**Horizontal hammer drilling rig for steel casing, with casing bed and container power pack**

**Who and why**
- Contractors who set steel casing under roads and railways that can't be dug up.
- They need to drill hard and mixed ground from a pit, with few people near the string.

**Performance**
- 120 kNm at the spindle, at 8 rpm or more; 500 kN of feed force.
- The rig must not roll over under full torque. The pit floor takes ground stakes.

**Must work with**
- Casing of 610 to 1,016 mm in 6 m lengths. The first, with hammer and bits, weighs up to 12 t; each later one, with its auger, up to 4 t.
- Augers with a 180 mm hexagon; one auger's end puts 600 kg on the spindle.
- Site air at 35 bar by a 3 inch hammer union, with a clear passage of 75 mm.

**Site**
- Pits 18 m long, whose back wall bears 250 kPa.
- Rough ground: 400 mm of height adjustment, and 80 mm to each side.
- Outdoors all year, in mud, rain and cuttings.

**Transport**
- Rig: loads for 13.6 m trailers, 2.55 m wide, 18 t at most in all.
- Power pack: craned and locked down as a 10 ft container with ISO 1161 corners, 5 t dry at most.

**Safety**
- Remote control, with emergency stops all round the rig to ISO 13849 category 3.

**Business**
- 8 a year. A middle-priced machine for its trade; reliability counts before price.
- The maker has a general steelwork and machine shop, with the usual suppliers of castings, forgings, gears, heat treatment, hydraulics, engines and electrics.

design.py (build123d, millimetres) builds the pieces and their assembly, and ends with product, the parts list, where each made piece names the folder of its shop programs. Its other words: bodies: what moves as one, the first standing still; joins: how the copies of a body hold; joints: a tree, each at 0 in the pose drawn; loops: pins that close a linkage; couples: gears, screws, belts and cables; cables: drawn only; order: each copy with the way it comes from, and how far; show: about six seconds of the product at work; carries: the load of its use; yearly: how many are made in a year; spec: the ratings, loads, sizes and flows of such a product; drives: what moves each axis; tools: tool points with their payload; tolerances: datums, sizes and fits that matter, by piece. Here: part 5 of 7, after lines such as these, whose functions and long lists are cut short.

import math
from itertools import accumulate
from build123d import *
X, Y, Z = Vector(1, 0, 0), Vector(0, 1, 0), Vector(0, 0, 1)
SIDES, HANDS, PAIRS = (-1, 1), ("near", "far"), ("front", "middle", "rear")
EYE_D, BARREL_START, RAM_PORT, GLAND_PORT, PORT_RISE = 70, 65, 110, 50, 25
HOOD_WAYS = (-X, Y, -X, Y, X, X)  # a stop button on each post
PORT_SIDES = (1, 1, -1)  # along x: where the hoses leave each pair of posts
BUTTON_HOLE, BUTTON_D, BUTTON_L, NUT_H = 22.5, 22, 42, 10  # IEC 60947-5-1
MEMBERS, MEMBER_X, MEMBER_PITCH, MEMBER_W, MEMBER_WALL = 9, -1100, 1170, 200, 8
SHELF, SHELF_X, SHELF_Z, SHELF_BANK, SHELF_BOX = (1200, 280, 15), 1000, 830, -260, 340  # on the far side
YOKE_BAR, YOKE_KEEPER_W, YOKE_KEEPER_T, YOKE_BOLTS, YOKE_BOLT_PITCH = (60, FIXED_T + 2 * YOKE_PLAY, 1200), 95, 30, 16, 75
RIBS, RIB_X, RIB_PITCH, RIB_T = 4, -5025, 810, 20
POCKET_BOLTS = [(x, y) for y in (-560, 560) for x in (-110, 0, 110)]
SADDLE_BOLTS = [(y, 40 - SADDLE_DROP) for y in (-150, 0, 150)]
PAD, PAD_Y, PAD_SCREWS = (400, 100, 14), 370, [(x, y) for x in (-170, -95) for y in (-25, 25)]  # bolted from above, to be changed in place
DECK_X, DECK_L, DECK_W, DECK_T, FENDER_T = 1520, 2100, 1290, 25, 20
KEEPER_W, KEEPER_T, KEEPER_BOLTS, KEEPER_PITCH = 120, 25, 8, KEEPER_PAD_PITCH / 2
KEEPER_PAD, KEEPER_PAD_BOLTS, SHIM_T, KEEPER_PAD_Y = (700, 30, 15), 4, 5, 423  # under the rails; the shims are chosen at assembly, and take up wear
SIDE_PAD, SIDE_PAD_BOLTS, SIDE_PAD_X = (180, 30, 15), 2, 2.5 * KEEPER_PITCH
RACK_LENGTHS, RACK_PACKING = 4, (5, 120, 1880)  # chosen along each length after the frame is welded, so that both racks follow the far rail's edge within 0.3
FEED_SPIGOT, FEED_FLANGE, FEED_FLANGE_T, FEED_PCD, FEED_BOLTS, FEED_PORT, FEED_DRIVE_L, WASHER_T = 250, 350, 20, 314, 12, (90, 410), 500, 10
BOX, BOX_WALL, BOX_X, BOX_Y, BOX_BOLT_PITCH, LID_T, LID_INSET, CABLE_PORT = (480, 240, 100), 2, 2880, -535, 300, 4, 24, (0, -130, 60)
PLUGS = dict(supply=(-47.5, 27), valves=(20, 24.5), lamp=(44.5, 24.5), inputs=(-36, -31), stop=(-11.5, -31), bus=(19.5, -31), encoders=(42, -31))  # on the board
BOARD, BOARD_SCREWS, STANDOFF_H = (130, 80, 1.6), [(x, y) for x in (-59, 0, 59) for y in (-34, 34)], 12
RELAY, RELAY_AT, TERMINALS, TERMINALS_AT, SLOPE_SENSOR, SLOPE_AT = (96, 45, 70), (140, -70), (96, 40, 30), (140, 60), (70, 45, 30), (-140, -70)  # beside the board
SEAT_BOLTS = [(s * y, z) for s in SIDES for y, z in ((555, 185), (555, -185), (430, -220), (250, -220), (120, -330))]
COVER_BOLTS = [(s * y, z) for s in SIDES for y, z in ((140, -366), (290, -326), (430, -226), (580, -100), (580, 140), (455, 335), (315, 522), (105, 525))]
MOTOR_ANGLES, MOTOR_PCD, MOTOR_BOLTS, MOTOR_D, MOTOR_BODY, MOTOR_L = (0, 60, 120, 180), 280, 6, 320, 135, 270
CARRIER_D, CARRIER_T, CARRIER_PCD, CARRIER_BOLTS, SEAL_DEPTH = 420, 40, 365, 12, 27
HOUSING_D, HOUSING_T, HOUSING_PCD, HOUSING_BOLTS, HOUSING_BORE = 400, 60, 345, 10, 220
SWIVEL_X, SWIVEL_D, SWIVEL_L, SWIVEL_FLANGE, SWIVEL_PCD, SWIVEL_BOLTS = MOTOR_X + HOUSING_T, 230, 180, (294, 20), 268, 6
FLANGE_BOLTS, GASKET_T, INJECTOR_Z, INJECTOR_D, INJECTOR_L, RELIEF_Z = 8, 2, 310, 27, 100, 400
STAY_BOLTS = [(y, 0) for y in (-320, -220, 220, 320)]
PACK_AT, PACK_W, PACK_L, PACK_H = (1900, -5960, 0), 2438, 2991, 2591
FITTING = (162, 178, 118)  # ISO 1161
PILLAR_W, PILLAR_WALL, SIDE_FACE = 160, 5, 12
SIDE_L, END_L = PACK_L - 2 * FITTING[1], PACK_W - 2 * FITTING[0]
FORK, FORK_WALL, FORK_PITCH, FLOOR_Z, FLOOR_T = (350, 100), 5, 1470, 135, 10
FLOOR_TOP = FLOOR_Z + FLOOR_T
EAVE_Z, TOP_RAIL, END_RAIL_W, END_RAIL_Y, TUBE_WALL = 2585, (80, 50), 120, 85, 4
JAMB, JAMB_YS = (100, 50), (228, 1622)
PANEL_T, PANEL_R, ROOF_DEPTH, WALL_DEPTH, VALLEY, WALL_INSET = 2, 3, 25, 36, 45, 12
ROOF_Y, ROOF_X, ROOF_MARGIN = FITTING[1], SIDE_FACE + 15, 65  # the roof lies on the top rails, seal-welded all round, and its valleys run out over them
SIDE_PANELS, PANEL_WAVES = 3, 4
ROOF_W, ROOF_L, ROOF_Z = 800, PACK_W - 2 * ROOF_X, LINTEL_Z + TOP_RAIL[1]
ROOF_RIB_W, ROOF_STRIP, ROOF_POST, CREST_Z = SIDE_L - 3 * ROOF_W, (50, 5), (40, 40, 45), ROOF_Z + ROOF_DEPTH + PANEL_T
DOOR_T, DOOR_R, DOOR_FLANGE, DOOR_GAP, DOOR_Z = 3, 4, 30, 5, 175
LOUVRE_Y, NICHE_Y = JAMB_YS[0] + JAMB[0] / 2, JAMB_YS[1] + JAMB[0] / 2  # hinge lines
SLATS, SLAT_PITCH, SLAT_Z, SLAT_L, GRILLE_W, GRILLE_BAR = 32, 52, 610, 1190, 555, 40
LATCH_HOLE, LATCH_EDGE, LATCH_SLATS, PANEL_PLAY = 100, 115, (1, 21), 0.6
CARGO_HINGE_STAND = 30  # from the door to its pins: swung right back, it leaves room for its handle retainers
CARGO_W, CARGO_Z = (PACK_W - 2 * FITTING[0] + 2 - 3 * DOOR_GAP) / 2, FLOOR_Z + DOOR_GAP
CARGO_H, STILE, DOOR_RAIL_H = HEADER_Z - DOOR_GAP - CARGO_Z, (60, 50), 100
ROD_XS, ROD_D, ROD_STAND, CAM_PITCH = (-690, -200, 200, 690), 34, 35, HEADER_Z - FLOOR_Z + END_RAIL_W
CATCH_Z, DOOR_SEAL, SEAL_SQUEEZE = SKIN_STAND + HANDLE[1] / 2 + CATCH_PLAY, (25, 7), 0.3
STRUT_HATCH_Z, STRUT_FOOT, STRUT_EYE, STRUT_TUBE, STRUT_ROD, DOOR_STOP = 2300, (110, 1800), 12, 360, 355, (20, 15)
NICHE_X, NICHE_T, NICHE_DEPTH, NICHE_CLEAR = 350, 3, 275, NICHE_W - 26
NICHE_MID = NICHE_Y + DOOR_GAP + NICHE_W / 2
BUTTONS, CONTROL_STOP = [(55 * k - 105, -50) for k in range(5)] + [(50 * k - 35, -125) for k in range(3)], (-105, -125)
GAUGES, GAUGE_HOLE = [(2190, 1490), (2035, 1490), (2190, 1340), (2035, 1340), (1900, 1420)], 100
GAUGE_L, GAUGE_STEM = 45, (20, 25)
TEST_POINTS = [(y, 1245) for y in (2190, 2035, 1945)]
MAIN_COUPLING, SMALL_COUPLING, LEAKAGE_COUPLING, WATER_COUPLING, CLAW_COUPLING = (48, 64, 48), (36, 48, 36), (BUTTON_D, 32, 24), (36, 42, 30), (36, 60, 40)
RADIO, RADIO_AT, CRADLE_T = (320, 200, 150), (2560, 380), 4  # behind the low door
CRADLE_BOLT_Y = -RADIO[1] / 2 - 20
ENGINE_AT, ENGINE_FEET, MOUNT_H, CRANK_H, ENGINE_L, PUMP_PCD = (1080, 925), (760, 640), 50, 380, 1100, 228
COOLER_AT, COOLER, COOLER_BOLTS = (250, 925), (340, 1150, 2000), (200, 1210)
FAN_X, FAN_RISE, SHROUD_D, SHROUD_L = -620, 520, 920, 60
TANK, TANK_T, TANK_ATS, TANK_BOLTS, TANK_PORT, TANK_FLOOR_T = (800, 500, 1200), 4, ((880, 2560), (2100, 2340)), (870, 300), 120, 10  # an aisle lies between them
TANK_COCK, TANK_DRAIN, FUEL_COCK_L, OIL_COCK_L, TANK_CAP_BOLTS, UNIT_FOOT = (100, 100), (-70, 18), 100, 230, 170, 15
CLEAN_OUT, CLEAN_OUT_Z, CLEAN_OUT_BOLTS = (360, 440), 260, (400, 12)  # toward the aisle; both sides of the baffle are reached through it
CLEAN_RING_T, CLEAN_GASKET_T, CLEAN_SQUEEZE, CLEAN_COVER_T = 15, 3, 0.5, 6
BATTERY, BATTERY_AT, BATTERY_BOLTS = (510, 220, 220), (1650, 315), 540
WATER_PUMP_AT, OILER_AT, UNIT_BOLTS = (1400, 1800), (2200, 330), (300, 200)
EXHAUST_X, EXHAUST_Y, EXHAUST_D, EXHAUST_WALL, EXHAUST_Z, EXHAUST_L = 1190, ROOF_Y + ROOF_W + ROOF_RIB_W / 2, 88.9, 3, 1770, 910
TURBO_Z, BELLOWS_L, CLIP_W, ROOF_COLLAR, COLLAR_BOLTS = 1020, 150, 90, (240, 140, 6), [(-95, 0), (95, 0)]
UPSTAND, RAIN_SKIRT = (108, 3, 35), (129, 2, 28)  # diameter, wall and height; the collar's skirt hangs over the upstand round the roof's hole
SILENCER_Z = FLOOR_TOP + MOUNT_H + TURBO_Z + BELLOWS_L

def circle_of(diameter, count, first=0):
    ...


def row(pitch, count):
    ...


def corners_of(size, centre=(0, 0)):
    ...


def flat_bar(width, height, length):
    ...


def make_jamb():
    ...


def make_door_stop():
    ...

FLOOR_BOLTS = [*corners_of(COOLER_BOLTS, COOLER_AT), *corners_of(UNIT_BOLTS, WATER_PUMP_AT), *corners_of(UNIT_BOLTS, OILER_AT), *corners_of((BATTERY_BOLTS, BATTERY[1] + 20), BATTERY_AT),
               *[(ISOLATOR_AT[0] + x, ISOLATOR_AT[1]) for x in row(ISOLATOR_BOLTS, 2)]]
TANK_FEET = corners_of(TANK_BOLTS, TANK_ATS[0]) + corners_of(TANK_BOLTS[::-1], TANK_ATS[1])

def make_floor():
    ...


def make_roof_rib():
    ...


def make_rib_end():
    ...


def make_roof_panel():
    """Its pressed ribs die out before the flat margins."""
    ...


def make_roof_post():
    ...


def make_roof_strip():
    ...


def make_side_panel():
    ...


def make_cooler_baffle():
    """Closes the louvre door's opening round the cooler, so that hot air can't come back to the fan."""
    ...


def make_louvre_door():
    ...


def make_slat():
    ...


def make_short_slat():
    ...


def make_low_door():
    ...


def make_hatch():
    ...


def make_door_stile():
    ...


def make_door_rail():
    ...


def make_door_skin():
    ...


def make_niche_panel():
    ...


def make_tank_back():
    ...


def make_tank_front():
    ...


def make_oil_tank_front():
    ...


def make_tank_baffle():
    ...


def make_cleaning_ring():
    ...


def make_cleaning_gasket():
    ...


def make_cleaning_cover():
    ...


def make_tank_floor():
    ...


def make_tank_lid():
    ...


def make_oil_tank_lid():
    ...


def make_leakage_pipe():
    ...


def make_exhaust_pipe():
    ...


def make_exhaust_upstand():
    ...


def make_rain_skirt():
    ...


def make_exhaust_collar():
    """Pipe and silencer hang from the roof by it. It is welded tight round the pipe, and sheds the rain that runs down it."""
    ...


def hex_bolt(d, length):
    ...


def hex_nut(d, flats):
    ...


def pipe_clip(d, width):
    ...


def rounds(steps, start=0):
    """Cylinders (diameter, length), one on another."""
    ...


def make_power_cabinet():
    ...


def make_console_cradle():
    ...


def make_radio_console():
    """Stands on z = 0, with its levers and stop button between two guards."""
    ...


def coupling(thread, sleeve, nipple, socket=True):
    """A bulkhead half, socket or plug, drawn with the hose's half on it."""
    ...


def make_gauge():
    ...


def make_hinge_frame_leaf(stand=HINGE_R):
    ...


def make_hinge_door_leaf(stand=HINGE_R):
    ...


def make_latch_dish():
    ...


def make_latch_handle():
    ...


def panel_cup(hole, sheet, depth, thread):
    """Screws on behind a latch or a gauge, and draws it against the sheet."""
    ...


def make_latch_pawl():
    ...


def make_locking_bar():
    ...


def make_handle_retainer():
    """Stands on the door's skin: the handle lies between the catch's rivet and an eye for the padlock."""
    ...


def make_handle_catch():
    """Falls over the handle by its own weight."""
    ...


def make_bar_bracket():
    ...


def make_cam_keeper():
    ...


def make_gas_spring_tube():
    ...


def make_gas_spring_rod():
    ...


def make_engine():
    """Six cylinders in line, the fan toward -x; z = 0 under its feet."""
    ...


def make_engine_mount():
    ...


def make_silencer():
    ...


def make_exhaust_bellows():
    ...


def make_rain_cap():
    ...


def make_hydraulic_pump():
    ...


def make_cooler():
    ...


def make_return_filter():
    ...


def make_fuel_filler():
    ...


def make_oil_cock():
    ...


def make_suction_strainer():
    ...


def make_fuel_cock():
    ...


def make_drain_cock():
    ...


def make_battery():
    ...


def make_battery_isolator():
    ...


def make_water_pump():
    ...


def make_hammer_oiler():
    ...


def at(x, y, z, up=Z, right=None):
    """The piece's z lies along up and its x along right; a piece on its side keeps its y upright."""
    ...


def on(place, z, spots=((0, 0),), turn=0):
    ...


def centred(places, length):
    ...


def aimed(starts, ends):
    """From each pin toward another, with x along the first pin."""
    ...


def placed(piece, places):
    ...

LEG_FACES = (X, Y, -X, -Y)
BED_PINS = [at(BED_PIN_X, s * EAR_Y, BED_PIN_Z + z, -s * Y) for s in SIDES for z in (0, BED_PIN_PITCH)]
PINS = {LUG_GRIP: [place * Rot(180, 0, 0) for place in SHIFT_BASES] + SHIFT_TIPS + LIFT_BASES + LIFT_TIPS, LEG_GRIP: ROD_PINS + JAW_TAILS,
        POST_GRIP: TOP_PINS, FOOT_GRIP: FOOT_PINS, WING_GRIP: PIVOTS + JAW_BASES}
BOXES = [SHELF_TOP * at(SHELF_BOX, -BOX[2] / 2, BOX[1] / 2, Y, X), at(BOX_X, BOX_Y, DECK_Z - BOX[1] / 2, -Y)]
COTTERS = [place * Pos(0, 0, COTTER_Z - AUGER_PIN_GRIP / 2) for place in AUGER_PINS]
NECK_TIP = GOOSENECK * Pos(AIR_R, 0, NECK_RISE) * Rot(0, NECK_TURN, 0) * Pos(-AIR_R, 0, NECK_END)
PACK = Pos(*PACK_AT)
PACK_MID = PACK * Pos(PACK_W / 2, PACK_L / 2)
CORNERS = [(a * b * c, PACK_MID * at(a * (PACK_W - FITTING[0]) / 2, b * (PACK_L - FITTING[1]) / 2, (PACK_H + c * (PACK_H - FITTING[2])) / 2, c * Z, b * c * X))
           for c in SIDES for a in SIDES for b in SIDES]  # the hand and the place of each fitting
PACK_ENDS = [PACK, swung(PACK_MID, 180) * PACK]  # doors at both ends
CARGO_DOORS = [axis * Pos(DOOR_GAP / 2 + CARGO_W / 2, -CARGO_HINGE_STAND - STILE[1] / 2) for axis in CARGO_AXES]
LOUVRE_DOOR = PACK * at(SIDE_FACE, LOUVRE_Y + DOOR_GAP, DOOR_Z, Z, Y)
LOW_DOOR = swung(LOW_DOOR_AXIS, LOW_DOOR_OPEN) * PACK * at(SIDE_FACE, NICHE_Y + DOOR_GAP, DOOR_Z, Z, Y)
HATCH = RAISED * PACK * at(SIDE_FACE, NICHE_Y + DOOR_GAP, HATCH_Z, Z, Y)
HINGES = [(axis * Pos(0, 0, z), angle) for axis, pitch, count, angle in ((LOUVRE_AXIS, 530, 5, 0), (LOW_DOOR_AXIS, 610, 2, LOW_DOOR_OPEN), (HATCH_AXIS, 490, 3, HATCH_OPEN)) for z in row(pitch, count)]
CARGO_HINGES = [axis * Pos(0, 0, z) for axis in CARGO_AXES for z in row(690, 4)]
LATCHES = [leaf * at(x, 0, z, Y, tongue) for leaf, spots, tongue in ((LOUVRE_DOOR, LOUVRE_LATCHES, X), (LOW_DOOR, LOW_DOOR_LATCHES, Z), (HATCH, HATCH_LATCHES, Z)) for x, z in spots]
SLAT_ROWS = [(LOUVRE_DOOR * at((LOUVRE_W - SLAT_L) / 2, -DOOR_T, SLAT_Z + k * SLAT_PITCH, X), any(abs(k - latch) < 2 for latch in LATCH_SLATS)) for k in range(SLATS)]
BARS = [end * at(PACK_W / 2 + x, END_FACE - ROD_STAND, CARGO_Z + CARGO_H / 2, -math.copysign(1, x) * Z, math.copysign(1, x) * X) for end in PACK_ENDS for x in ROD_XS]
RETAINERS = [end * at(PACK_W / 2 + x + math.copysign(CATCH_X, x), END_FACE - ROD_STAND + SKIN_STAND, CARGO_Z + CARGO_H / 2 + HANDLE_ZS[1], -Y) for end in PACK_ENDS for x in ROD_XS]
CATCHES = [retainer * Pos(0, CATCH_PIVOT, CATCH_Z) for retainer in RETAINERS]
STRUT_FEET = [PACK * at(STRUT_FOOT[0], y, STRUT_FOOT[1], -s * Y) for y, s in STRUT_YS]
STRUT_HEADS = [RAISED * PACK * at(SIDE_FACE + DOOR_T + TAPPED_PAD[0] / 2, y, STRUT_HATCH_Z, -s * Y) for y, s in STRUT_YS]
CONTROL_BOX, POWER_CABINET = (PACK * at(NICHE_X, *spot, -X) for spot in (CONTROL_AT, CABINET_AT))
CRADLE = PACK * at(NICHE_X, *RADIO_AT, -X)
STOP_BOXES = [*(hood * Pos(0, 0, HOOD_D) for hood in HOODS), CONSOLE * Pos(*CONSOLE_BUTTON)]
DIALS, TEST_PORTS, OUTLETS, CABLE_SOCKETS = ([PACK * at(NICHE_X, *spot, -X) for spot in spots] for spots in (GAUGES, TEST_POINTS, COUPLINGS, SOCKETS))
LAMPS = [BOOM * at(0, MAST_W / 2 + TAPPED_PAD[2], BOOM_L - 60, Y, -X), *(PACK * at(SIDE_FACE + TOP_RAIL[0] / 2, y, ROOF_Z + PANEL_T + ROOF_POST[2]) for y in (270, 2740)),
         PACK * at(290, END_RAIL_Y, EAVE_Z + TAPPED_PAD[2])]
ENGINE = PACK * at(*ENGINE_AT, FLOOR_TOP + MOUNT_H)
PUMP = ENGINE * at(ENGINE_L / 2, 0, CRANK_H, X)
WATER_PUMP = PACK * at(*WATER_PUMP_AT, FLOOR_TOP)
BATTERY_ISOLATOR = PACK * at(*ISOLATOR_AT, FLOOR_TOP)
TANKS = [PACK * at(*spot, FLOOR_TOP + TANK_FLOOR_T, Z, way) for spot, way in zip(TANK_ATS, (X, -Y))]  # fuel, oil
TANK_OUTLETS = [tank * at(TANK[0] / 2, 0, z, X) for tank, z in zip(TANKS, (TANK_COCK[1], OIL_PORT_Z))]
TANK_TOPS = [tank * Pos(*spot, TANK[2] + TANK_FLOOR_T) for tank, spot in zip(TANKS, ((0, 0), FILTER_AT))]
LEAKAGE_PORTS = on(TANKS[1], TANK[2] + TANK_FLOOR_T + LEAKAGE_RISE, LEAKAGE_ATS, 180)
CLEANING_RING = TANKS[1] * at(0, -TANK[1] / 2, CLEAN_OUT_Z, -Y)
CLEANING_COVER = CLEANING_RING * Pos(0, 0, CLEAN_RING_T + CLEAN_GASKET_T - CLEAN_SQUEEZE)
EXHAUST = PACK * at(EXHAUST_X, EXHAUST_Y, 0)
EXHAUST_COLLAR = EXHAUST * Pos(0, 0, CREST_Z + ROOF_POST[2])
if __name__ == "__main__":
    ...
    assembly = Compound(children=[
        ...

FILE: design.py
        PACK * Pos(0, 0, FLOOR_Z) * make_floor(),  # Floor-1
        *placed(make_jamb(), [PACK * at(SIDE_FACE + JAMB[1] / 2, y, FLOOR_TOP) for y in JAMB_YS]),  # Jamb
        *placed(make_door_stop(), [PACK * at(SIDE_FACE + DOOR_FLANGE + DOOR_STOP[0] / 2, y - DOOR_STOP[1] / 2, FLOOR_TOP) for y in (NICHE_Y - JAMB[0], NICHE_Y + DOOR_STOP[1], PACK_L - FITTING[1])]),  # Door stop
        *placed(make_roof_strip(), [PACK_MID * at(-END_L / 2, y, ROOF_Z - ROOF_STRIP[1] / 2, X) for y in row(PACK_L - 2 * END_RAIL_Y - END_RAIL_W - ROOF_STRIP[0], 2)]),  # Roof strip

        *placed(make_roof_panel(), [PACK * at(PACK_W / 2, ROOF_Y + (k + 0.5) * ROOF_W + ROOF_RIB_W * (k > 0), ROOF_Z) for k in range(3)]),  # Roof panel
        PACK * at(ROOF_X, ROOF_Y + ROOF_W, ROOF_Z, X) * make_roof_rib(),  # Roof rib-1
        *placed(make_rib_end(), [PACK * at((PACK_W + s * ROOF_L) / 2, EXHAUST_Y, ROOF_Z, s * X) for s in SIDES]),  # Rib end
        *placed(make_roof_post(), [place * Pos(0, 0, -ROOF_POST[2]) for place in LAMPS[1:3] + on(EXHAUST_COLLAR, 0, COLLAR_BOLTS)]),  # Roof post
        EXHAUST * Pos(0, 0, CREST_Z) * make_exhaust_upstand(),  # Exhaust upstand-1
        *placed(make_side_panel(), [PACK * at(PACK_W - SIDE_FACE - WALL_INSET, FITTING[1] + (k + 1) * SIDE_L / SIDE_PANELS, FLOOR_TOP, Z, -Y) for k in range(SIDE_PANELS)]),  # Side panel
        PACK * at(SIDE_FACE + JAMB[1] + DOOR_FLANGE, JAMB_YS[1], FLOOR_TOP, Z, -Y) * make_cooler_baffle(),  # Cooler baffle-1
        PACK * at(NICHE_X, NICHE_MID, FLOOR_TOP) * make_niche_panel(),  # Niche panel-1
        LOUVRE_DOOR * make_louvre_door(),  # Louvre door-1
        *placed(make_slat(), [place for place, short in SLAT_ROWS if not short]),  # Slat
        *placed(make_short_slat(), [place for place, short in SLAT_ROWS if short]),  # Short slat
        LOW_DOOR * make_low_door(),  # Low door-1
        HATCH * make_hatch(),  # Hatch-1
        *placed(make_hinge_frame_leaf(), [place for place, _ in HINGES]),  # Hinge frame leaf
        *placed(make_hinge_door_leaf(), [place * Rot(0, 0, angle) for place, angle in HINGES]),  # Hinge door leaf
        *placed(make_hinge_frame_leaf(CARGO_HINGE_STAND), CARGO_HINGES),  # Cargo hinge lug
        *placed(make_hinge_door_leaf(CARGO_HINGE_STAND), CARGO_HINGES),  # Cargo hinge blade
        *placed(make_latch_dish(), LATCHES),  # Latch dish
        *placed(make_latch_handle(), LATCHES),  # Latch handle
        *placed(panel_cup(LATCH_HOLE, DOOR_T, 40, 30), LATCHES),  # Latch cup
        *placed(make_latch_pawl(), [latch * Pos(0, 0, -JAMB[1] - 0.1) for latch in LATCHES]),  # Latch pawl
        *placed(make_gas_spring_tube(), aimed(STRUT_HEADS, STRUT_FEET)),  # Gas spring tube
        *placed(make_gas_spring_rod(), aimed(STRUT_FEET, STRUT_HEADS)),  # Gas spring rod
        *placed(rounds([(10, 13), (12, STRUT_EYE), (18, 9)], -13), centred(STRUT_FEET + STRUT_HEADS, STRUT_EYE)),  # Shoulder screw
        *placed(make_door_stile(), [leaf * Pos(x, 0, -CARGO_H / 2) for leaf in CARGO_DOORS for x in row(CARGO_W - STILE[0], 2)]),  # Door stile
        *placed(make_door_rail(), [leaf * at(STILE[0] - CARGO_W / 2, 0, z, X) for leaf in CARGO_DOORS for z in row(CARGO_H - DOOR_RAIL_H, 2)]),  # Door rail
        *placed(make_door_skin(), [leaf * at(STILE[0] - CARGO_W / 2, -WALL_DEPTH / 2 - 1, z, X, -Z) for leaf in CARGO_DOORS for z in (0, CARGO_H / 2 - DOOR_RAIL_H)]),  # Door skin
        *placed(make_locking_bar(), [at(*bar.position, Z, bar.x_axis.direction) for bar in BARS]),  # Locking bar
        *placed(make_bar_bracket(), [bar * Pos(0, 0, z) for bar in BARS for z in row(DOOR_RAIL_H - CARGO_H, 2)]),  # Bar bracket
        *placed(make_cam_keeper(), [bar * Pos(0, 0, z) for bar in BARS for z in row(CAM_PITCH, 2)]),  # Cam keeper
        *placed(make_handle_retainer(), RETAINERS),  # Handle retainer
        *placed(make_handle_catch(), CATCHES),  # Handle catch
        *placed(flat_bar(*DOOR_SEAL[::-1], END_L), [end * at(FITTING[0], END_RAIL_Y - (END_RAIL_W + DOOR_SEAL[1]) / 2, CARGO_Z + CARGO_H / 2 + z, X) for end in PACK_ENDS for z in row(CARGO_H + DOOR_SEAL[0] - 2 * SEAL_SQUEEZE, 2)]),  # Door seal
        *placed(flat_bar(*DOOR_SEAL, CARGO_H - 2), [leaf * Pos((CARGO_W + DOOR_GAP - DOOR_SEAL[0]) / 2, (STILE[1] + DOOR_SEAL[1]) / 2, 1 - CARGO_H / 2) for leaf in CARGO_DOORS]),  # Stile seal

        POWER_CABINET * make_power_cabinet(),  # Power cabinet-1
        CRADLE * make_console_cradle(),  # Console cradle-1
        CRADLE * at(0, -RADIO[1] / 2, CRADLE_T + (RADIO[2] + 1) / 2, Y, X) * make_radio_console(),  # Radio console-1
        *placed(hex_bolt(10, 25), [CRADLE * at(x, CRADLE_BOLT_Y, -NICHE_T, -Z) for x in row(BOX_BOLT_PITCH, 2)]),  # Cradle bolt
        *placed(hex_bolt(10, 25), [box * at(x, 0, -NICHE_T, -Z) for box in (CONTROL_BOX, POWER_CABINET) for x in row(BOX_BOLT_PITCH, 2)]
                + [BOXES[0] * at(x, BOX[1] / 2 + SHELF[2], BOX[2] / 2, Y) for x in row(BOX_BOLT_PITCH, 2)]),  # Box bolt
        *placed(hex_bolt(10, 40), [BOXES[1] * at(x, BOX[1] / 2 + DECK_T, BOX[2] / 2, Y) for x in row(BOX_BOLT_PITCH, 2)]),  # Deck box bolt
        *placed(make_gauge(), DIALS),  # Gauge
        *placed(panel_cup(GAUGE_HOLE, NICHE_T, GAUGE_L + NUT_H + 5, GAUGE_STEM[0]), DIALS),  # Gauge cup
        *placed(rounds([(BUTTON_D, BUTTON_L), (32, 10), (22, 25)], -BUTTON_L), TEST_PORTS),  # Test point
        OUTLETS[0] * coupling(*MAIN_COUPLING),  # Quick coupling-1
        OUTLETS[1] * coupling(*MAIN_COUPLING, socket=False),  # Return coupling-1
        *placed(coupling(*SMALL_COUPLING), OUTLETS[2:6:2]),  # Supply coupling
        *placed(coupling(*SMALL_COUPLING, socket=False), OUTLETS[3:6:2]),  # Small return coupling
        OUTLETS[6] * coupling(*LEAKAGE_COUPLING, socket=False),  # Leakage coupling-1
        OUTLETS[7] * coupling(*WATER_COUPLING),  # Water coupling-1
        OUTLETS[8] * coupling(*CLAW_COUPLING),  # Claw coupling-1
        *placed(hex_nut(MAIN_COUPLING[0], 65), [outlet * Pos(0, 0, -NICHE_T) for outlet in OUTLETS[:2]]),  # Coupling nut
        *placed(hex_nut(SMALL_COUPLING[0], 50), [outlet * Pos(0, 0, -NICHE_T) for outlet in OUTLETS[2:6] + OUTLETS[7:]]),  # Small coupling nut
        *placed(make_engine_mount(), on(PACK, FLOOR_TOP, corners_of(ENGINE_FEET, ENGINE_AT))),  # Engine mount
        ENGINE * make_engine(),  # Engine-1
        *placed(hex_bolt(10, 25), on(ENGINE, UNIT_FOOT, corners_of(ENGINE_FEET))),  # Engine bolt
        PUMP * make_hydraulic_pump(),  # Hydraulic pump-1
        *placed(hex_bolt(20, 60), on(PUMP, 30, circle_of(PUMP_PCD, 4, 45))),  # Pump bolt
        EXHAUST * Pos(0, 0, SILENCER_Z) * make_silencer(),  # Silencer-1
        EXHAUST * Pos(0, 0, EXHAUST_Z) * make_exhaust_pipe(),  # Exhaust pipe-1
        *placed(pipe_clip(EXHAUST_D, CLIP_W), [EXHAUST * Pos(0, 0, z) for z in (SILENCER_Z - BELLOWS_L, SILENCER_Z, EXHAUST_Z)]),  # Exhaust clip
        EXHAUST * Pos(0, 0, SILENCER_Z - BELLOWS_L / 2) * make_exhaust_bellows(),  # Exhaust bellows-1
        EXHAUST_COLLAR * make_exhaust_collar(),  # Exhaust collar-1
        EXHAUST_COLLAR * Pos(0, 0, -RAIN_SKIRT[2]) * make_rain_skirt(),  # Rain skirt-1
        *placed(hex_bolt(10, 20), on(EXHAUST_COLLAR, ROOF_COLLAR[2], COLLAR_BOLTS)),  # Collar bolt
        EXHAUST * Pos(0, 0, EXHAUST_Z + EXHAUST_L - 40) * make_rain_cap(),  # Rain cap-1
        PACK * at(*COOLER_AT, FLOOR_TOP) * make_cooler(),  # Cooler-1
        *placed(make_battery(), [PACK * at(BATTERY_AT[0], BATTERY_AT[1] + y, FLOOR_TOP) for y in row(BATTERY[1] + 20, 2)]),  # Battery
        BATTERY_ISOLATOR * make_battery_isolator(),  # Battery isolator-1
        WATER_PUMP * make_water_pump(),  # Water pump-1
        PACK * at(*OILER_AT, FLOOR_TOP) * make_hammer_oiler(),  # Hammer oiler-1
        *placed(hex_bolt(10, 25), on(PACK, FLOOR_TOP + UNIT_FOOT, FLOOR_BOLTS)),  # Floor bolt
        *placed(hex_bolt(10, 20), on(PACK, FLOOR_TOP + TANK_FLOOR_T, TANK_FEET)),  # Tank foot bolt
        *placed(make_tank_floor(), [tank * Pos(0, 0, -TANK_FLOOR_T) for tank in TANKS]),  # Tank floor
        TANKS[0] * make_tank_front(),  # Tank front-1
        TANKS[1] * make_oil_tank_front(),  # Oil tank front-1
        *placed(make_tank_back(), [tank * Rot(0, 0, 180) for tank in TANKS]),  # Tank back
        TANKS[0] * Pos(0, 0, TANK[2]) * make_tank_lid(),  # Tank lid-1
        TANKS[1] * Pos(0, 0, TANK[2]) * make_oil_tank_lid(),  # Oil tank lid-1
        TANKS[1] * at(0, TANK[1] / 2 - TANK_T, 0, -X) * make_tank_baffle(),  # Tank baffle-1
        *placed(make_leakage_pipe(), LEAKAGE_PORTS),  # Leakage pipe
        CLEANING_RING * make_cleaning_ring(),  # Cleaning ring-1
        CLEANING_RING * Pos(0, 0, CLEAN_RING_T) * make_cleaning_gasket(),  # Cleaning gasket-1
        CLEANING_COVER * make_cleaning_cover(),  # Cleaning cover-1
        *placed(hex_bolt(10, 20), on(CLEANING_COVER, CLEAN_COVER_T, circle_of(*CLEAN_OUT_BOLTS))),  # Cleaning cover bolt
        TANK_OUTLETS[1] * at(0, 0, -TANK_T, -Z) * make_suction_strainer(),  # Suction strainer-1
        TANK_OUTLETS[1] * make_oil_cock(),  # Oil cock-1
        TANK_OUTLETS[0] * make_fuel_cock(),  # Fuel cock-1
        *placed(make_drain_cock(), [tank * at(TANK[0] / 2, *TANK_DRAIN, X) for tank in TANKS]),  # Drain cock
        TANK_TOPS[0] * make_fuel_filler(),  # Fuel filler-1
        TANK_TOPS[1] * make_return_filter(),  # Return filter-1
        *placed(hex_bolt(10, 25), [top * Pos(x, 0, UNIT_FOOT) for top in TANK_TOPS for x in row(TANK_CAP_BOLTS, 2)]),  # Tank bolt
    ])


# Order of assembly, and what each step joins. All welds are MAG, and all screws go in with thread lock.

JOINS = []


def copies(piece, first=1, last=None):
    return [f"{piece}-{k}" for k in range(first, (last or first) + 1)]


def share(piece, k, count=1):
    """The k-th set of count copies, from 0."""
    return copies(piece, k * count + 1, (k + 1) * count)


def each(*pieces):
    return [f"{piece}-1" for piece in pieces]


def join(some, others, how="weld"):
    """Joins two lists in step; the shorter one is spread over the longer."""
    count = max(len(some), len(others))
    JOINS.extend([some[k * len(some) // count], others[k * len(others) // count], how] for k in range(count))


def put(names, way=Z, travel=400, *joined_to, how="weld"):
    for others in joined_to:
        join(names, others, how)
    return {"put": names, "from": way, "travel": travel}


def lead_in(names, *moves):
    return {"put": names, "path": list(moves)}


def group(name, *steps):
    return {"group": name, "steps": list(steps)}


def bring(built, way=Z, travel=2500):
    return [built, put(["@" + built["group"]], way, travel)]


def members(*steps):
    return [name for step in steps for name in (members(*step["steps"]) if "group" in step else step["put"]) if name[0] != "@"]


PIN_NAMES = [f"{name}-{k + 1}" for name, places in zip(("Lug pin", "Leg pin", "Post pin", "Foot pin", "Wing pin", "Bed pin"), [*PINS.values(), BED_PINS]) for k in range(len(places))]
PIN_WAYS = [place.z_axis.direction for places in [*PINS.values(), BED_PINS] for place in places]
CLIP_NAMES = [copies(small, 1, len(PIN_NAMES) - len(BED_PINS)) + copies(large, 1, len(BED_PINS)) for small, large in (("Pin shim", "Bed pin shim"), ("Circlip", "Bed circlip"))]


def with_clips(names):
    return names + [rings[PIN_NAMES.index(name)] for rings in CLIP_NAMES for name in names]


def pinned(names, *onward):
    steps = []
    for name in names:
        way = PIN_WAYS[PIN_NAMES.index(name)]
        _, shim, clip = with_clips([name])
        steps += [put([name], -way, 250), lead_in([shim], 12 * way, *onward), put([clip], way, 10, [name], how="snap")]
    return steps


def foot(k):
    return group(f"foot {k + 1}",
                 put(share("Foot", k)),
                 put(share("Foot plate", k, 4), -Z, 200, share("Foot", k)),
                 put(share("Inner leg", k, 2)),
                 *(put(share("Leg pad", k, 16)[n::4], way, 30, share("Inner leg", k, 2), how="press") for n, way in enumerate(LEG_FACES)),
                 *pinned(share("Foot pin", k, 2)))


def gantry(k):
    posts, beam = share("Post", k, 2), share("Cross beam", k)
    return group(f"gantry {k + 1}",
                 put(beam),
                 put(posts, Z, 1400, beam),
                 *(put(share("Stop hood", n), HOOD_WAYS[n], 50, share("Post", n)) for n in (2 * k, 2 * k + 1)),
                 put(share("Hose guard", k, 2), PORT_SIDES[k] * X, 50, posts),
                 put(share("Beam lug", k, 2), X, 50, beam),
                 put(share("Post cap", k, 2), Z, 50),
                 put(share("Post screw", k, 4), Z, 50))


def sole(k, carried):
    return [put(share("Sole plate", k), -Z, 300, carried), put(share("Sole gusset", k, 6)[:3], -Y, 400, share("Sole plate", k), carried[:1]),
            put(share("Sole gusset", k, 6)[3:], Y, 400, share("Sole plate", k), carried[1:]), put(share("Shift lug", k, 2) + share("Shift block", k, 4), -Z, 200, share("Sole plate", k))]


def unit(pieces, k, way, travel):
    """The parts of a bought unit go in together."""
    return put([f"{piece}-{k + 1}" for piece in pieces], way, travel)


def ram(name, k, way, travel):
    return unit([name, name + " rod"], k, way, travel)


def jaw(k):
    plates, way = share("Jaw plate", k, 2), SIDES[k] * X
    return group(f"jaw {k + 1}",
                 put(plates[:1]),
                 put(share("Jaw hub", k), way, 200, plates),
                 put(share("Jaw back", k), way, 200, plates),
                 put(plates[1:], way, 200),
                 put(share("Jaw shoe", k), -Z, 200),
                 *(put(share("Shoe screw", 2 * k + n, 2), s * way, 60) for n, s in enumerate(SIDES)),
                 put(share("Grease nipple", 8 + k), -SIDES[k] * Y, 100),
                 *(put([bush], s * way, 60, share("Jaw hub", k), how="press") for bush, s in zip(share("Hub bush", k, 2), SIDES)))


def seamed(panels):
    join(panels[:-1], panels[1:])
    return panels


def one_by_one(names, way, travel, *joined_to):
    for others in joined_to:
        join(names, others)
    return [put([name], way, travel) for name in names]


FEET, GANTRIES, JAWS = [foot(k) for k in range(3)], [gantry(k) for k in range(3)], [jaw(k) for k in range(2)]
LOWERS, UPPERS, RAILS = copies("Lower beam", 1, 4), copies("Upper beam", 1, 4), copies("Rail", 1, 4)
for lengths in (LOWERS, UPPERS, RAILS):
    join(lengths[::2], lengths[1::2])  # butt welds, bevelled by hand and ground flush
FRAME = group("frame",
              put(LOWERS[:1]),
              put(LOWERS[1:2]),
              put(copies("Cross member", 1, 4), Y, 50, LOWERS[:1], LOWERS[2:3]),
              put(copies("Cross member", 5, MEMBERS), Y, 50, LOWERS[1:2], LOWERS[3:]),
              *one_by_one(LOWERS[2:], Y, 200),
              *one_by_one(UPPERS, Z, 300, LOWERS),
              *one_by_one(RAILS, Z, 100, UPPERS),
              put(copies("Rack packing", 1, 2 * RACK_LENGTHS), Z, 300, [UPPERS[k] for k in (0, 1, 1, 1, 2, 3, 3, 3)]),
              put(copies("Rack", 1, 2), Z, 300, copies("Rack packing", 1, 2 * RACK_LENGTHS)),
              put(copies("Switch flag", 1, 2), Y, 100, UPPERS[:2]),
              put(each("Saddle bearer"), Z, 500, LOWERS[::2], UPPERS[::2]),
              put(each("Casing saddle")),
              put(copies("Saddle bolt", 1, len(SADDLE_BOLTS)), -X, 800),
              put(each("Tail plate"), X, 50, LOWERS[1::2], UPPERS[1::2]),
              *(put(share("Tail gusset", k, 2), s * Y, 900, each("Tail plate"), [LOWERS[2 * k + 1], UPPERS[2 * k + 1]]) for k, s in enumerate(SIDES)),
              put(copies("End stop", 1, 2), Z, 200, RAILS[::2]),
              put(copies("End stop", 3, 4), Z, 200, RAILS[1::2], each("Tail plate")),
              put(copies("Hose cleat", 4, 7), -Z, 100, LOWERS[2:]),
              put(each("Valve shelf"), Y, 100, LOWERS[2:3]),
              *sole(1, LOWERS[::2]),
              *sole(2, LOWERS[1::2]),
              *(put(share("Clamp wing", k, 2), s * Y, 100, LOWERS[2 * k:][:1], UPPERS[2 * k:][:1]) for k, s in enumerate(SIDES)),
              put(copies("Wing closer", 1, 2), Z, 500, copies("Clamp wing", 1, 4)),
              put(each("Fixed yoke plate"), -X, 50, LOWERS[::2], UPPERS[::2]),
              put(copies("Fixed horn liner", 1, 2), -X, 50, each("Fixed yoke plate")),
              put(copies("Yoke closer", 1, 2), -X, 100, each("Fixed yoke plate")),
              put(copies("Yoke sill", 1, 2), -X, 100, each("Fixed yoke plate")),
              put(copies("Yoke heel", 1, 2), -X, 100, each("Fixed yoke plate"), copies("Yoke sill", 1, 2), copies("Yoke closer", 1, 2)),
              put(copies("Yoke web", 1, 4), -X, 100, each("Fixed yoke plate"), copies("Yoke sill", 1, 2) * 2),
              put(copies("Yoke ledge", 1, 2), -X, 100, each("Fixed yoke plate"), copies("Yoke web", 3, 4), *(copies(piece, 1, 2) for piece in ("Yoke web", "Yoke sill", "Yoke closer"))),
              put(copies("Yoke web", 15, 16), -X, 100, each("Fixed yoke plate"), copies("Yoke ledge", 1, 2)),
              put(copies("Fixed yoke plate", 2), -X, 50, copies("Yoke web", 15, 16), *(copies(piece, 1, 2) for piece in ("Fixed horn liner", "Yoke closer", "Yoke heel", "Yoke sill", "Yoke web", "Yoke ledge"))),
              put(copies("Lift lug", 1, 4), X, 100, each("Fixed yoke plate")),
              put(each("Console rack"), -Y, 200, each("Fixed yoke plate")))
YOKE = group("lift yoke",
             put(each("Yoke back")),
             put(copies("Yoke guide", 1, 2), X, 50, each("Yoke back")),
             put(copies("Lift arm", 1, 4), X, 50, each("Yoke back")),
             put(copies("Lift horn liner", 1, 2), -X, 50, each("Yoke back"), each("Yoke face")),
             put(copies("Yoke tie", 1, 2), -X, 100, each("Yoke back"), each("Yoke face")),
             put(copies("Yoke web", 5, 14), -X, 100, each("Yoke back"), each("Yoke tie"), copies("Yoke tie", 2)),
             put(copies("Horn web", 1, 2) + copies("Yoke web", 17, 18), -X, 100, each("Yoke back"), copies("Yoke tie", 2)),
             put(each("Yoke face"), -X, 50, copies("Horn web", 1, 2), copies("Yoke web", 13, 14), copies("Yoke web", 17, 18)),
             *(put(share("Yoke side", k), s * Y, 100, each("Yoke back"), each("Yoke face")) for k, s in enumerate(SIDES)),
             put(copies("Yoke ear", 1, 4), -X, 50, each("Yoke face")))
BED_BEAMS = copies("Bed beam", 1, 2)
BED = group("bed",
            put(each("Nose plate")),
            put(BED_BEAMS, X, 50, each("Nose plate")),
            put(copies("Bed rib", 1, RIBS), Z, 400, BED_BEAMS[:1], BED_BEAMS[1:]),
            put(each("Bed pocket"), -Z, 400, BED_BEAMS),
            put(copies("Hose cleat", 1, 3), -Z, 100, BED_BEAMS[1:]),
            *(put(share("Hook plate", k) + share("Bed skirt", k), s * Y, 300, share("Bed beam", k)) for k, s in enumerate(SIDES)),
            *(put(copies(flange, 1, 2), -Z, 400, copies(plate, 1, 2)) for flange, plate in (("Nose flange", "Bed skirt"), ("Skirt flange", "Bed skirt"), ("Hook flange", "Hook plate"))),
            put(copies("Lashing lug", 1, 2), Z, 300, copies("Hook plate", 1, 2)),
            put(copies("Pocket bolt", 1, len(POCKET_BOLTS))),
            put(copies("Bed rail", 1, 2), Z, 200, BED_BEAMS),
            *sole(0, copies("Bed skirt", 1, 2)))
DECK = each("Deck")
CARRIAGE = group("carriage",
                 put(DECK),
                 put(copies("Guide bar", 1, 4) + copies("Guide block", 1, 2) + copies("Rest arm", 1, 2) + each("Box fender", "Keel"), -Z, 50, DECK),
                 put(each("Rest bearer"), -X, 50, copies("Rest arm", 1, 2)),
                 put(each("Head seat"), Z, 50, DECK),
                 put(copies("Head cheek", 1, 2), Z, 1000, DECK, each("Head seat")),
                 put(copies("Head brace", 1, 2), Z, 1000, DECK, copies("Head cheek", 1, 2)),
                 put(each("Mast"), Z, 1000, DECK),
                 put(each("Mast knee"), Z, 100, each("Mast")),
                 put(each("Boom"), Y, 100, each("Mast knee")),
                 put(each("Boom head"), Y, 50, each("Boom")),
                 put(copies("Hose hanger", 1, 2), X, 300, each("Boom", "Mast")),
                 put(each("Sling eye"), X, 100, each("Boom")),
                 put(each("Tapped pad"), Z, 50, each("Boom")),
                 put(copies("Slide pad", 1, 4), -Z, 300),
                 put(copies("Pad screw", 1, 4 * len(PAD_SCREWS)), Z, 50),
                 put(copies("Grease nipple", 1, 4), Z, 50),
                 *(put(share(piece, k, count), s * X, 50) for k, s in enumerate(SIDES) for piece, count in (("Rail wiper", 2), ("Wiper strip", 2), ("Wiper screw", 4))),
                 put(copies("Guide shim", 1, 4), -Z, 100),
                 put(copies("Guide shim", 5, 8), -Z, 100),
                 put(copies("Side pad", 1, 4), -Z, 100),
                 *(put(share("Side pad bolt", k, SIDE_PAD_BOLTS), s * Y, 90) for k, s in enumerate(SIDES * 2)))
KEEPERS = [group(f"keeper {k + 1}", put(share("Rail keeper", k)), put(share("Keeper shim", k)), put(share("Keeper pad", k)),
                 put(share("Keeper pad bolt", k, KEEPER_PAD_BOLTS) + share("Grease nipple", 4 + k), -Z, 50)) for k in range(4)]
SPINDLE = group("spindle",
                put(each("Spindle")),
                put(each("Spindle saver"), -X, 50, each("Spindle"), how="press"),
                put(each("Main wheel"), X, 500),
                put(each("Thrust collar"), X),
                put(each("Thrust bearing shaft ring", "Thrust bearing housing ring"), X),
                put(each("Bearing spacer"), X),
                put(each("Wear sleeve"), X, 200, each("Spindle"), how="press"),
                put(each("Front bearing cone", "Front bearing cup"), -X))  # the bearings go on warm
join(each("Front bearing cone", "Thrust bearing shaft ring", "Rear bearing inner"), each("Spindle"), "press")
join(copies("Pinion bearing inner", 1, 8), copies("Head pinion", 1, 4) * 2, "press")
PINION_BEARING_PARTS = ["Pinion bearing inner", "Pinion bearing outer"]


def electric_box(k, way):
    units, screws = (each("Slope sensor"), copies("Relay screw", 13, 14)) if k == 0 else ([], [])
    return [put(share("Control board", k) + share("Safety relay", k) + share("Terminal strip", k) + units, way, 200),
            put(share("Board screw", k, len(BOARD_SCREWS)) + share("Relay screw", k, 4) + screws, way, 200),
            put(share("Electric box lid", k) if k < 2 else ["@control lid"], way, 200), put(share("Lid screw", k, 4), way, 200)]


ROTARY_HEAD = group("rotary head",
                    *bring(CARRIAGE),
                    put(copies("Foot shim", 1, 2), Z, 1000),
                    *bring(group("gear case", put(each("Back plate")), put(each("Gear case"), -X, 50, each("Back plate"))), Z, 1000),  # welded oil-tight
                    *(put(copies(piece, 1, len(SEAT_BOLTS)), X, 120) for piece in ("Seat washer", "Seat bolt")),
                    put(copies("Foot bolt", 1, 4), -Z, 300),
                    put(each("Bearing housing", "Speed sensor"), X, 300),  # cover, caps and motors go on with flange sealant
                    put(copies("Housing bolt", 1, HOUSING_BOLTS), X, 300),
                    *(step for k in range(4) for step in bring(group(f"pinion {k + 1}", put(share("Head pinion", k)), unit(PINION_BEARING_PARTS, k, X, 50)), -X, 500)),
                    *bring(SPINDLE, -X, 800),
                    put(each("Rear bearing inner", "Rear bearing outer"), X, 300),
                    put(each("Lock nut"), X, 300),
                    *(unit(PINION_BEARING_PARTS, k, -X, 400) for k in range(4, 8)),  # an anvil backs each pinion through its motor's open bore
                    put(copies("Dowel", 1, 2), -X, 400, each("Gear case"), how="press"),
                    put(each("Case cover"), -X),
                    put(copies("Cover bolt", 1, len(COVER_BOLTS)) + each("Sight glass", "Drain plug", "Breather", "Bearing shim"), -X),
                    *(lead_in(share("Rotation motor", k) + share("Rotation motor shaft", k), 155 * X, 1000 * Z) for k in (0, 3, 1, 2)),
                    lead_in(copies("Motor screw", 1, 4 * MOTOR_BOLTS), 310 * X, 1000 * Z),
                    *bring(group("seal carrier", put(each("Seal carrier")), put(each("Front seal"), X, 50, each("Seal carrier"), how="press")), -X, 400),
                    put(copies("Carrier bolt", 1, CARRIER_BOLTS), -X),
                    put(each("Drive sub"), -X),
                    put(copies("Sub pin", 1, 2) + copies("Auger pin", 1, 2), -Y, 260),
                    *(put(share("Sub screw", k), s * Z, 50) for k, s in enumerate(SIDES)),
                    *(put(share("Spring cotter", k), place.y_axis.direction, 70, share("Auger pin", k), how="snap") for k, place in enumerate(COTTERS)),
                    *bring(group("swivel", put(each("Air swivel")), put(each("Rear seal"), -X, 50, each("Air swivel"), how="press"), put(each("Air packing"), X, 50, each("Air swivel"), how="press")), X, 300),
                    put(copies("Swivel screw", 1, SWIVEL_BOLTS), X, 300),
                    put(each("Swivel gasket"), X, 300),
                    *(unit(["Feed drive", "Feed drive shaft"], k, Z, 700) for k in range(4)),
                    put(copies("Feed drive bolt", 1, 4 * FEED_BOLTS), Z, 900),
                    group("air pipe", put(each("Air pipe")), put(each("Swivel flange"), -X, 50, each("Air pipe")), put(each("Air flange"), Z, 50, each("Air pipe")),
                          put(each("Injection valve"), X, 50, each("Air pipe")), put(each("Safety valve"), Y, 50, each("Air pipe"))),
                    lead_in(["@air pipe"], 50 * X, 800 * Z, 1200 * Y),
                    *one_by_one(share("Flange screw", 0, FLANGE_BOLTS), X, 50),
                    put(each("Valve gasket"), Z, 50),
                    put(each("Air valve"), X, 1200),
                    *one_by_one(share("Air valve screw", 0, FLANGE_BOLTS), -Z, 50),
                    put(copies("Valve gasket", 2), Z, 50),
                    *bring(group("gooseneck", put(each("Gooseneck")), put(each("Neck sleeve"), -Z, 150, each("Gooseneck")), put(copies("Air flange", 2), -Z, 50, each("Gooseneck", "Neck sleeve")),
                                 *one_by_one(each("Hose collar", "Air reducer", "Hose union"), NECK_TIP.z_axis.direction, 200, each("Gooseneck", "Gooseneck", "Air reducer"))), -X),
                    *one_by_one(share("Air valve screw", 1, FLANGE_BOLTS), Z, 50),
                    put(each("Motor hood", "Lifting eye"), Z, 1600),
                    *(put(share("Hood bolt", k, 2), s * Y, 50) for k, s in enumerate(SIDES)),
                    lead_in(each("Air stay"), -120 * X, 10 * Z, -100 * X, 1600 * Z),
                    put(copies("Stay bolt", 1, len(STAY_BOLTS)), Z, 60),
                    lead_in(each("Stay cap"), 200 * X, 1000 * Y),
                    put(copies("Stay cap bolt", 1, 2), -Z, 40),
                    lead_in(copies("Valve bank", 2), 50 * Z, 1200 * X),
                    put(copies("Valve bolt", 5, 8), Z, 50),
                    put(copies("Electric box", 2), -Y, 200),
                    put(copies("Deck box bolt", 1, 2), Z, 50),
                    *electric_box(1, -Y),
                    *(put(copies(piece, 1, 4), -Z) for piece in ("Feed pinion", "Pinion retainer", "Retainer bolt")),
                    put(copies("Limit switch", 1, 2), Z, 100),
                    put(copies("Casing saddle", 2), -X, 50),
                    put(share("Saddle bolt", 1, len(SADDLE_BOLTS)), -X, 60),
                    put(each("Work light")))


def legs(k):
    return group(f"legs {k + 1}", *bring(FEET[k]), *(ram("Leg cylinder", 2 * k + side, Z, 1200) for side in (0, 1)), *pinned(share("Leg pin", k, 2)),
                 *bring(GANTRIES[k]), *pinned(share("Post pin", k, 2)), put(share("Shift liner", k, 2)))


def side_shift(k):
    return [put(share("Shift liner", 3 + k, 2) + share("Strap shim", k, 4), -Z, 200), put(share("Beam strap", k, 2), -Z, 200), put(share("Strap bolt", k, 8), -Z, 100),
            lead_in(share("Shift cylinder", k) + share("Shift cylinder rod", k), 100 * Y, -300 * Z, -1500 * Y + 1500 * X), *pinned(share("Lug pin", k)), *pinned(share("Lug pin", 3 + k), -280 * Z, 1000 * X)]

def stop_station(k):
    way = STOP_BOXES[k].z_axis.direction
    box = group(f"stop box {k + 1}", put(share("Stop box lid", k)), put(share("Stop button", k), way, 60), put(share("Button nut", k), -way, 50), put(share("Stop box", k), -way, 60))
    return [box, lead_in(["@" + box["group"]], -37 * way, -220 * Z, math.copysign(400, STOP_BOXES[k].position.Y) * Y), put(share("Stop box screw", k, 4), way, 30)]


def tank(k):
    front, lid, cock, cap = [each("Tank front", "Tank lid", "Fuel cock", "Fuel filler"), each("Oil tank front", "Oil tank lid", "Oil cock", "Return filter")][k]
    floor, back, out, aisle = share("Tank floor", k), share("Tank back", k), TANK_OUTLETS[k].z_axis.direction, CLEANING_RING.z_axis.direction
    inside, closing = [], []
    if k:  # the oil tank is cleaned out after its last weld
        inside = [put(each("Tank baffle"), Z, 1300, floor, back), put(each("Suction strainer"), Z, 1300, [front]), put(each("Cleaning ring"), aisle, 50, [front])]
        closing = [put(copies("Leakage pipe", 1, 2), Z, 800, [lid]), *one_by_one(each("Cleaning gasket", "Cleaning cover"), aisle, 50), put(copies("Cleaning cover bolt", 1, CLEAN_OUT_BOLTS[1]), aisle, 50)]
    return group(f"tank {k + 1}",
                 put(floor),
                 put([front], Z, 50, floor),
                 put(back, Z, 1300, floor, [front]),
                 *inside,
                 put([lid], Z, 50, [front, *back]),
                 put([cock] + share("Drain cock", k), out, 50, [front]),
                 *closing,
                 put([cap], Z, 500),
                 put(share("Tank bolt", k, 2)))


def hinges(first, last, way, frame, leaf, parts=("Hinge frame leaf", "Hinge door leaf")):
    join(copies(parts[0], first, last), frame)
    join(copies(parts[1], first, last), leaf)
    return [unit(parts, k, way, 30) for k in range(first - 1, last)]


def latch(k, *onward):
    way = LATCHES[k].z_axis.direction
    return [unit(["Latch dish", "Latch handle"], k, way, 80), put(share("Latch cup", k), -way, 250), lead_in(share("Latch pawl", k), -15 * way, *(onward or [-65 * way]))]


def cargo_door(k):
    stiles, rails, way = share("Door stile", k, 2), share("Door rail", k, 2), SIDES[k // 2] * Y
    join(share("Bar bracket", k, 4), rails * 2)
    join(share("Handle retainer", k, 2), share("Door skin", 2 * k + 1 - k % 2))
    leaf = group(f"cargo door {k + 1}",
                 put(stiles[:1]),
                 put(rails, way, 100, stiles[:1], stiles[1:]),
                 put(stiles[1:], way, 100),
                 *one_by_one(seamed(share("Door skin", k, 2)), way, 100, stiles[:1], stiles[1:], rails),
                 *(put(share("Locking bar", bar) + share("Bar bracket", bar, 2), way, 100) for bar in (2 * k, 2 * k + 1)),
                 *(lead_in(share("Handle retainer", bar) + share("Handle catch", bar), 10 * way, 120 * BARS[bar].x_axis.direction, 100 * way) for bar in (2 * k, 2 * k + 1)),
                 put(share("Stile seal", k), way, 100, stiles[1:], how="glue"))
    return [*bring(leaf, way, 200), *hinges(4 * k + 1, 4 * k + 4, way, share("Pillar", (0, 2, 3, 1)[k]), stiles[:1], ("Cargo hinge lug", "Cargo hinge blade"))]


FITTINGS = [f"{'Corner' if hand > 0 else 'Left corner'} fitting-{k // 2 + 1}" for k, (hand, _) in enumerate(CORNERS)]
PILLARS, TOP_RAILS, FLOOR = copies("Pillar", 1, 4), copies("Top rail", 1, 2), each("Floor")
OUT_OF_PACK = -PACK_L * Y  # by the cargo doors
SLAT_SET = copies("Slat", 1, SLATS - 6) + copies("Short slat", 1, 6)
COUPLING_SET = each("Quick coupling", "Return coupling", "Leakage coupling", "Water coupling", "Claw coupling") + copies("Supply coupling", 1, 2) + copies("Small return coupling", 1, 2)
POWER_PACK = group("power pack",
                   put(FLOOR),
                   put(copies("Fork tube", 1, 2) + copies("End rail", 1, 2), -Z, 50, FLOOR),
                   put(copies("Side sill", 1, 2), -Z, 200, FLOOR),
                   put(FITTINGS[:4], -Z, 200, copies("Side sill", 1, 2), copies("End rail", 1, 2) * 2),
                   put(PILLARS, Z, 100, FITTINGS[:4]),
                   put(copies("Jamb", 1, 2), Z, 100, FLOOR),
                   put(copies("Door stop", 1, 3), X, 200, ["Jamb-2", "Jamb-2", "Pillar-2"]),
                   put(each("Cooler baffle"), X, 200, FLOOR, copies("Jamb", 1, 2)),
                   put(each("Niche panel"), Z, 2500, FLOOR),
                   put(copies("Spring foot", 1, 2), Z, 900, each("Niche panel")),
                   *one_by_one(seamed(copies("Side panel", 1, SIDE_PANELS)), Z, 2500, FLOOR),
                   put(FITTINGS[4:], Z, 200, PILLARS),
                   put(TOP_RAILS, Z, 200, FITTINGS[4:]),
                   put(copies("End rail", 3, 4), Z, 200, FITTINGS[4::2] + FITTINGS[5::2]),
                   put(copies("Tapped pad", 2), Z, 50, copies("End rail", 3)),
                   put(copies("Roof strip", 1, 2), Z, 100, copies("End rail", 3, 4), ["Roof panel-1", "Roof panel-3"]),
                   *one_by_one(seamed(each("Roof panel", "Roof rib") + copies("Roof panel", 2, 3)), Z, 100, TOP_RAILS[:1], TOP_RAILS[1:]),
                   put(copies("Rib end", 1, 2), Z, 50, each("Roof rib"), TOP_RAILS),
                   put(copies("Roof post", 1, 2), Z, 50, ["Roof panel-1", "Roof panel-3"]),
                   put(copies("Roof post", 3, 4) + each("Exhaust upstand"), Z, 50, each("Roof rib")),
                   put(each("Control box", "Power cabinet", "Console cradle") + copies("Gauge", 1, len(GAUGES)) + copies("Test point", 1, len(TEST_POINTS)) + COUPLING_SET + copies("Cable socket", 1, 2), -X, 500),
                   lead_in(copies("Box bolt", 1, 4) + copies("Cradle bolt", 1, 2) + copies("Gauge cup", 1, len(GAUGES)) + copies("Coupling nut", 1, 2) + copies("Small coupling nut", 1, 6) + copies("Button nut", 17, 22), 200 * X, OUT_OF_PACK),
                   lead_in(each("Radio console"), 120 * Z, -600 * X),
                   put(copies("Cable socket", 3)),
                   lead_in(copies("Button nut", 23), -200 * Z, OUT_OF_PACK),
                   group("control lid", put(each("Control lid")), put(each("Display") + copies("Push button", 1, len(BUTTONS)) + copies("Stop button", 8), -X),
                         put(copies("Display screw", 1, 4) + copies("Button nut", 8, 16), X)),
                   *electric_box(2, -X),
                   *hinges(6, 7, -X, copies("Jamb", 2), each("Low door")),
                   put(each("Low door"), LOW_DOOR.x_axis.direction, 100),
                   *latch(2),
                   *hinges(8, 10, -X, TOP_RAILS[:1], each("Hatch")),
                   *bring(group("hatch", put(each("Hatch")), put(copies("Hatch rib", 1, 2), -Z, 100, each("Hatch"))), -HATCH.z_axis.direction, 100),
                   *latch(3), *latch(4),
                   *(lead_in(names, -100 * s * Y, -500 * Z, -2000 * X) for k, s in enumerate(SIDES) for names in (share("Gas spring tube", k) + share("Gas spring rod", k), copies("Shoulder screw", 1, 4)[k::2])),
                   tank(1), lead_in(["@tank 2"], -200 * X, 1400 * Y),
                   *bring(tank(0), Y, 1400),
                   *(lead_in(copies("Tank foot bolt", 1, 8)[k::2], 60 * Z, -s * OUT_OF_PACK) for k, s in enumerate(SIDES)),
                   put(each("Water pump"), -Y, 2300),
                   *bring(group("louvre door", put(each("Louvre door")), put(SLAT_SET, X, 60, each("Louvre door"))), -X, 100),
                   *hinges(1, 5, -X, each("Jamb"), each("Louvre door")),
                   *(step for k in (0, 1) for step in latch(k, -100 * Y, 400 * X)),
                   lead_in(each("Cooler"), 400 * X, OUT_OF_PACK),
                   lead_in(copies("Floor bolt", 1, 4), 2100 * Z, 400 * X, OUT_OF_PACK),
                   lead_in(copies("Floor bolt", 5, 8) + copies("Engine mount", 1, 4), 1000 * Z, OUT_OF_PACK),
                   group("engine", put(each("Engine")), put(each("Hydraulic pump"), X, 100), put(copies("Pump bolt", 1, 4), X, 700),
                         put(each("Exhaust clip"), Z, 100, each("Engine", "Exhaust bellows"), how="clamp"), put(each("Exhaust bellows")),
                         put(copies("Exhaust clip", 2), Z, 100, each("Exhaust bellows", "Silencer"), how="clamp"), put(each("Silencer")),
                         put(copies("Exhaust clip", 3), Z, 100, each("Silencer", "Exhaust pipe"), how="clamp")),
                   lead_in(["@engine"], SHROUD_L * X, -1600 * Y),
                   *(lead_in(copies("Engine bolt", 1, 4)[k::2], 60 * Z, 150 * s * Y, 1700 * Z, OUT_OF_PACK) for k, s in enumerate(SIDES)),
                   lead_in(each("Hammer oiler"), -150 * X, OUT_OF_PACK),
                   lead_in(copies("Floor bolt", 9, 12), 900 * Z, -150 * X, OUT_OF_PACK),
                   put(copies("Battery", 1, 2) + each("Battery isolator"), -Y, 700),
                   lead_in(copies("Floor bolt", 13, len(FLOOR_BOLTS)), 400 * Z, OUT_OF_PACK),
                   *bring(group("tail pipe", put(each("Exhaust collar")), put(each("Rain skirt"), -Z, 50, each("Exhaust collar")), put(each("Exhaust pipe"), -Z, 100, each("Exhaust collar"))), Z, 1100),
                   put(copies("Collar bolt", 1, 2)),
                   put(each("Rain cap"), Z, 100, each("Exhaust pipe"), how="clamp"),
                   put(copies("Work light", 2, 4)),
                   *(put(share("Door seal", end, 2), s * Y, 100, [f"End rail-{k + end}" for k in (1, 3)], how="glue") for end, s in enumerate(SIDES)),
                   *(step for k in range(len(CARGO_DOORS)) for step in cargo_door(k)),
                   *(put(share("Cam keeper", end, 8), s * Y, 100, [f"End rail-{k + end}" for k in (1, 3, 1, 3, 3, 1, 3, 1)]) for end, s in enumerate(SIDES)))
join(copies("Jamb", 1, 2), TOP_RAILS[:1])
join(copies("Side panel", 1, SIDE_PANELS), TOP_RAILS[1:])
join(each("Cooler baffle"), TOP_RAILS[:1])
join(each("Radio console"), each("Console cradle"), "rests")
join(copies("Shift liner", 7, 12), copies("Beam strap", 1, 6), "rests")

ORDER = [*bring(legs(1)), *bring(legs(2)), *bring(FRAME), *side_shift(1), *side_shift(2),
         *bring(YOKE, -X, 600),
         put(copies("Yoke liner", 1, 2), Z, 1300),
         put(copies("Yoke keeper", 1, 2), Z, 1300),
         put(copies("Yoke bolt", 1, 2 * YOKE_BOLTS), X, 120),
         *(ram("Lift cylinder", k, X, 300) for k in (0, 1)),
         *pinned(copies("Lug pin", 7, 10)),
         *bring(legs(0)), *bring(BED), *pinned(copies("Bed pin", 1, 4)), *side_shift(0),
         *(step for k in (0, 1) for step in (ram("Clamp cylinder", k, Z, 1200), *pinned(share("Wing pin", 2 + k)), *bring(JAWS[k]), *pinned(share("Wing pin", k) + share("Leg pin", 6 + k)))),
         put(copies("Buffer", 1, 2), X, 50),
         put(copies("Buffer", 3, 4), -X, 50),
         put(each("Valve bank", "Electric box"), Y),
         put(copies("Valve bolt", 1, 4), Z, 50),
         put(copies("Box bolt", 5, 6), -Z, 50),
         put(each("Valve cover"), Y),
         put(copies("Valve cover bolt", 1, 4), Z, 50),
         *electric_box(0, Y),
         *(step for k in range(len(STOP_BOXES)) for step in stop_station(k)),
         *bring(ROTARY_HEAD),
         *(step for keeper in KEEPERS for step in bring(keeper, -Z, 80)),
         *(put(share("Keeper bolt", k, KEEPER_BOLTS), -Z, 80) for k in range(4)),
         *bring(POWER_PACK)]


# Hoses and cables, without their end fittings
#
# Both oil circuits are open and load-sensing. All return oil goes through the cooler and the filter to the tank; only leakage goes there directly, down two pipes of its own.
# The controller holds the two pumps together to 165 kW, so that the spindle slows by a tenth at its rated torque.
# Oil, 345 bar, 310 L/min: main pump -> coupling 1 -> boom -> deck valve bank -> two hoses to each rotation motor; back by coupling 2, and leakage by coupling 7.
# Oil, 250 bar, 135 L/min: second pump -> couplings 3, 4 -> boom -> deck valve bank -> two hoses to each feed drive (they lift its spring brake) and one to the air valve;
#   -> couplings 5, 6 -> frame valve bank -> one loom to each cylinder: two hoses and the encoder's lead in a spiral guard.
# Air, 35 bar: the site's compressors -> union -> air valve -> swivel -> spindle. The valve's spool drains its hose at rest, so without current or oil it shuts and vents the string.
# Water, 50 bar: the site's supply -> coupling 9 -> water pump, where the hammer's oil joins it -> coupling 8 -> boom -> injection valve in the air pipe, which blows off at 40 bar.
# 24 V: alternator and two batteries -> isolator and main fuses beside them -> starter (400 A) and power cabinet (100 A) -> engine, senders, roof lights (5 A) and three boxes (7 A each).
# 24 V, 3 A and CAN from each board, through its own relay and the box's safety relay: valve bank, or on the power pack the controls of both pumps, of the water pump and of the oiler.
# 24 V, 1 A: encoders, display, buttons, limit switches, speed sensor and slope sensor. 5 V, 0.5 A: each board's logic. The deck board switches the boom light (1.7 A). The cooler's fan is on the engine.
# Emergency stop, ISO 13849 category 3: the terminal strips link all eight stop buttons and the radio's stop contacts in series, in each of two channels.
#   The control box's safety relay watches both for a break or a short. It stops the engine and the pumps, and drops the safety relays on frame and deck, until it is reset by hand.
#   A board's stop plug only takes a contact of the relay beside it. The cable to the frame has twelve cores (supply 2, CAN 2, loop 4, relay 4), that to the deck eight, and those to the buttons four.
# The radio console works all axes, air and water, by the receiver in the cabinet. The slope sensor stops the spindle if the frame rolls by 1 degree; above 100 kNm the feet are staked through their windows.
# The encoders slow the feed before each end. If they fail, a limit switch drops the deck board's relay: the spool centres, the brakes close within 15 mm, and only the way back is let free.

CABLES = []
ORANGE, YELLOW, RED, RUBBER = "#d9731a plastic", "#f0d018 plastic", "#c0281e plastic", "black rubber"
STRIP_TERMINALS = {plug: (TERMINALS_AT[0] - 40 + 18 * k, TERMINALS_AT[1], STANDOFF_H + TERMINALS[2]) for k, plug in enumerate(("supply", "valves", "stop", "bus"))}


def route(*stops, d=0):
    """Stops are points, (x, y) on the floor, or places whose z is the direction; a body's name holds for the stops after it."""
    body, marks = "ground", []
    for stop in stops:
        if isinstance(stop, str):
            body = stop
        else:
            marks.append((body, stop.position if isinstance(stop, Location) else Vector((*stop, d / 2)[:3]), stop))
    through = []
    for k, (body, point, stop) in enumerate(marks):
        way = stop.z_axis.direction if isinstance(stop, Location) else (point - marks[k - 1][1]).normalized() + (marks[k + 1][1] - point).normalized()
        through.append([body, point, (Vector(way.X, way.Y) if point.Z == d / 2 else way).normalized()])
    return through


def hose(d, finish, *stops):
    CABLES.append({"d": d, "finish": finish, "through": route(*stops, d=d)})


def twin_hose(d, finish, *stops):
    """Flow and return; they start side by side on the first place's x."""
    side, last, lines = stops[0].x_axis.direction, stops[0].z_axis.direction, {s: [] for s in SIDES}
    for body, point, way in route("carriage", *stops):
        side, last = side - (last + way) * (side.dot(way) / (1 + last.dot(way))), way
        for s, line in lines.items():
            line.append([body, point + side * (s * 0.6 * d), way])
    CABLES.extend({"d": d, "finish": finish, "through": line} for line in lines.values())


def into(place):
    return place * Rot(180, 0, 0)


def backward(stops):
    return [into(stop) if isinstance(stop, Location) else stop for stop in stops[::-1]]


def in_pack(*stops):
    return [PACK * stop if isinstance(stop, Location) else Vector(stop) + PACK_AT for stop in stops]


def ram_ports(sizes, bases, tips, at_gland=False):
    return [place * at(0, sizes["bore"] / 2 + PORT_RISE, sizes["barrel"] - GLAND_PORT if at_gland else RAM_PORT, -Y) for place in aimed(bases, tips)]


def on_board(k, plug):
    return [*BOXES, CONTROL_BOX][k] * at(*PLUGS[plug], STANDOFF_H + BOARD[2])
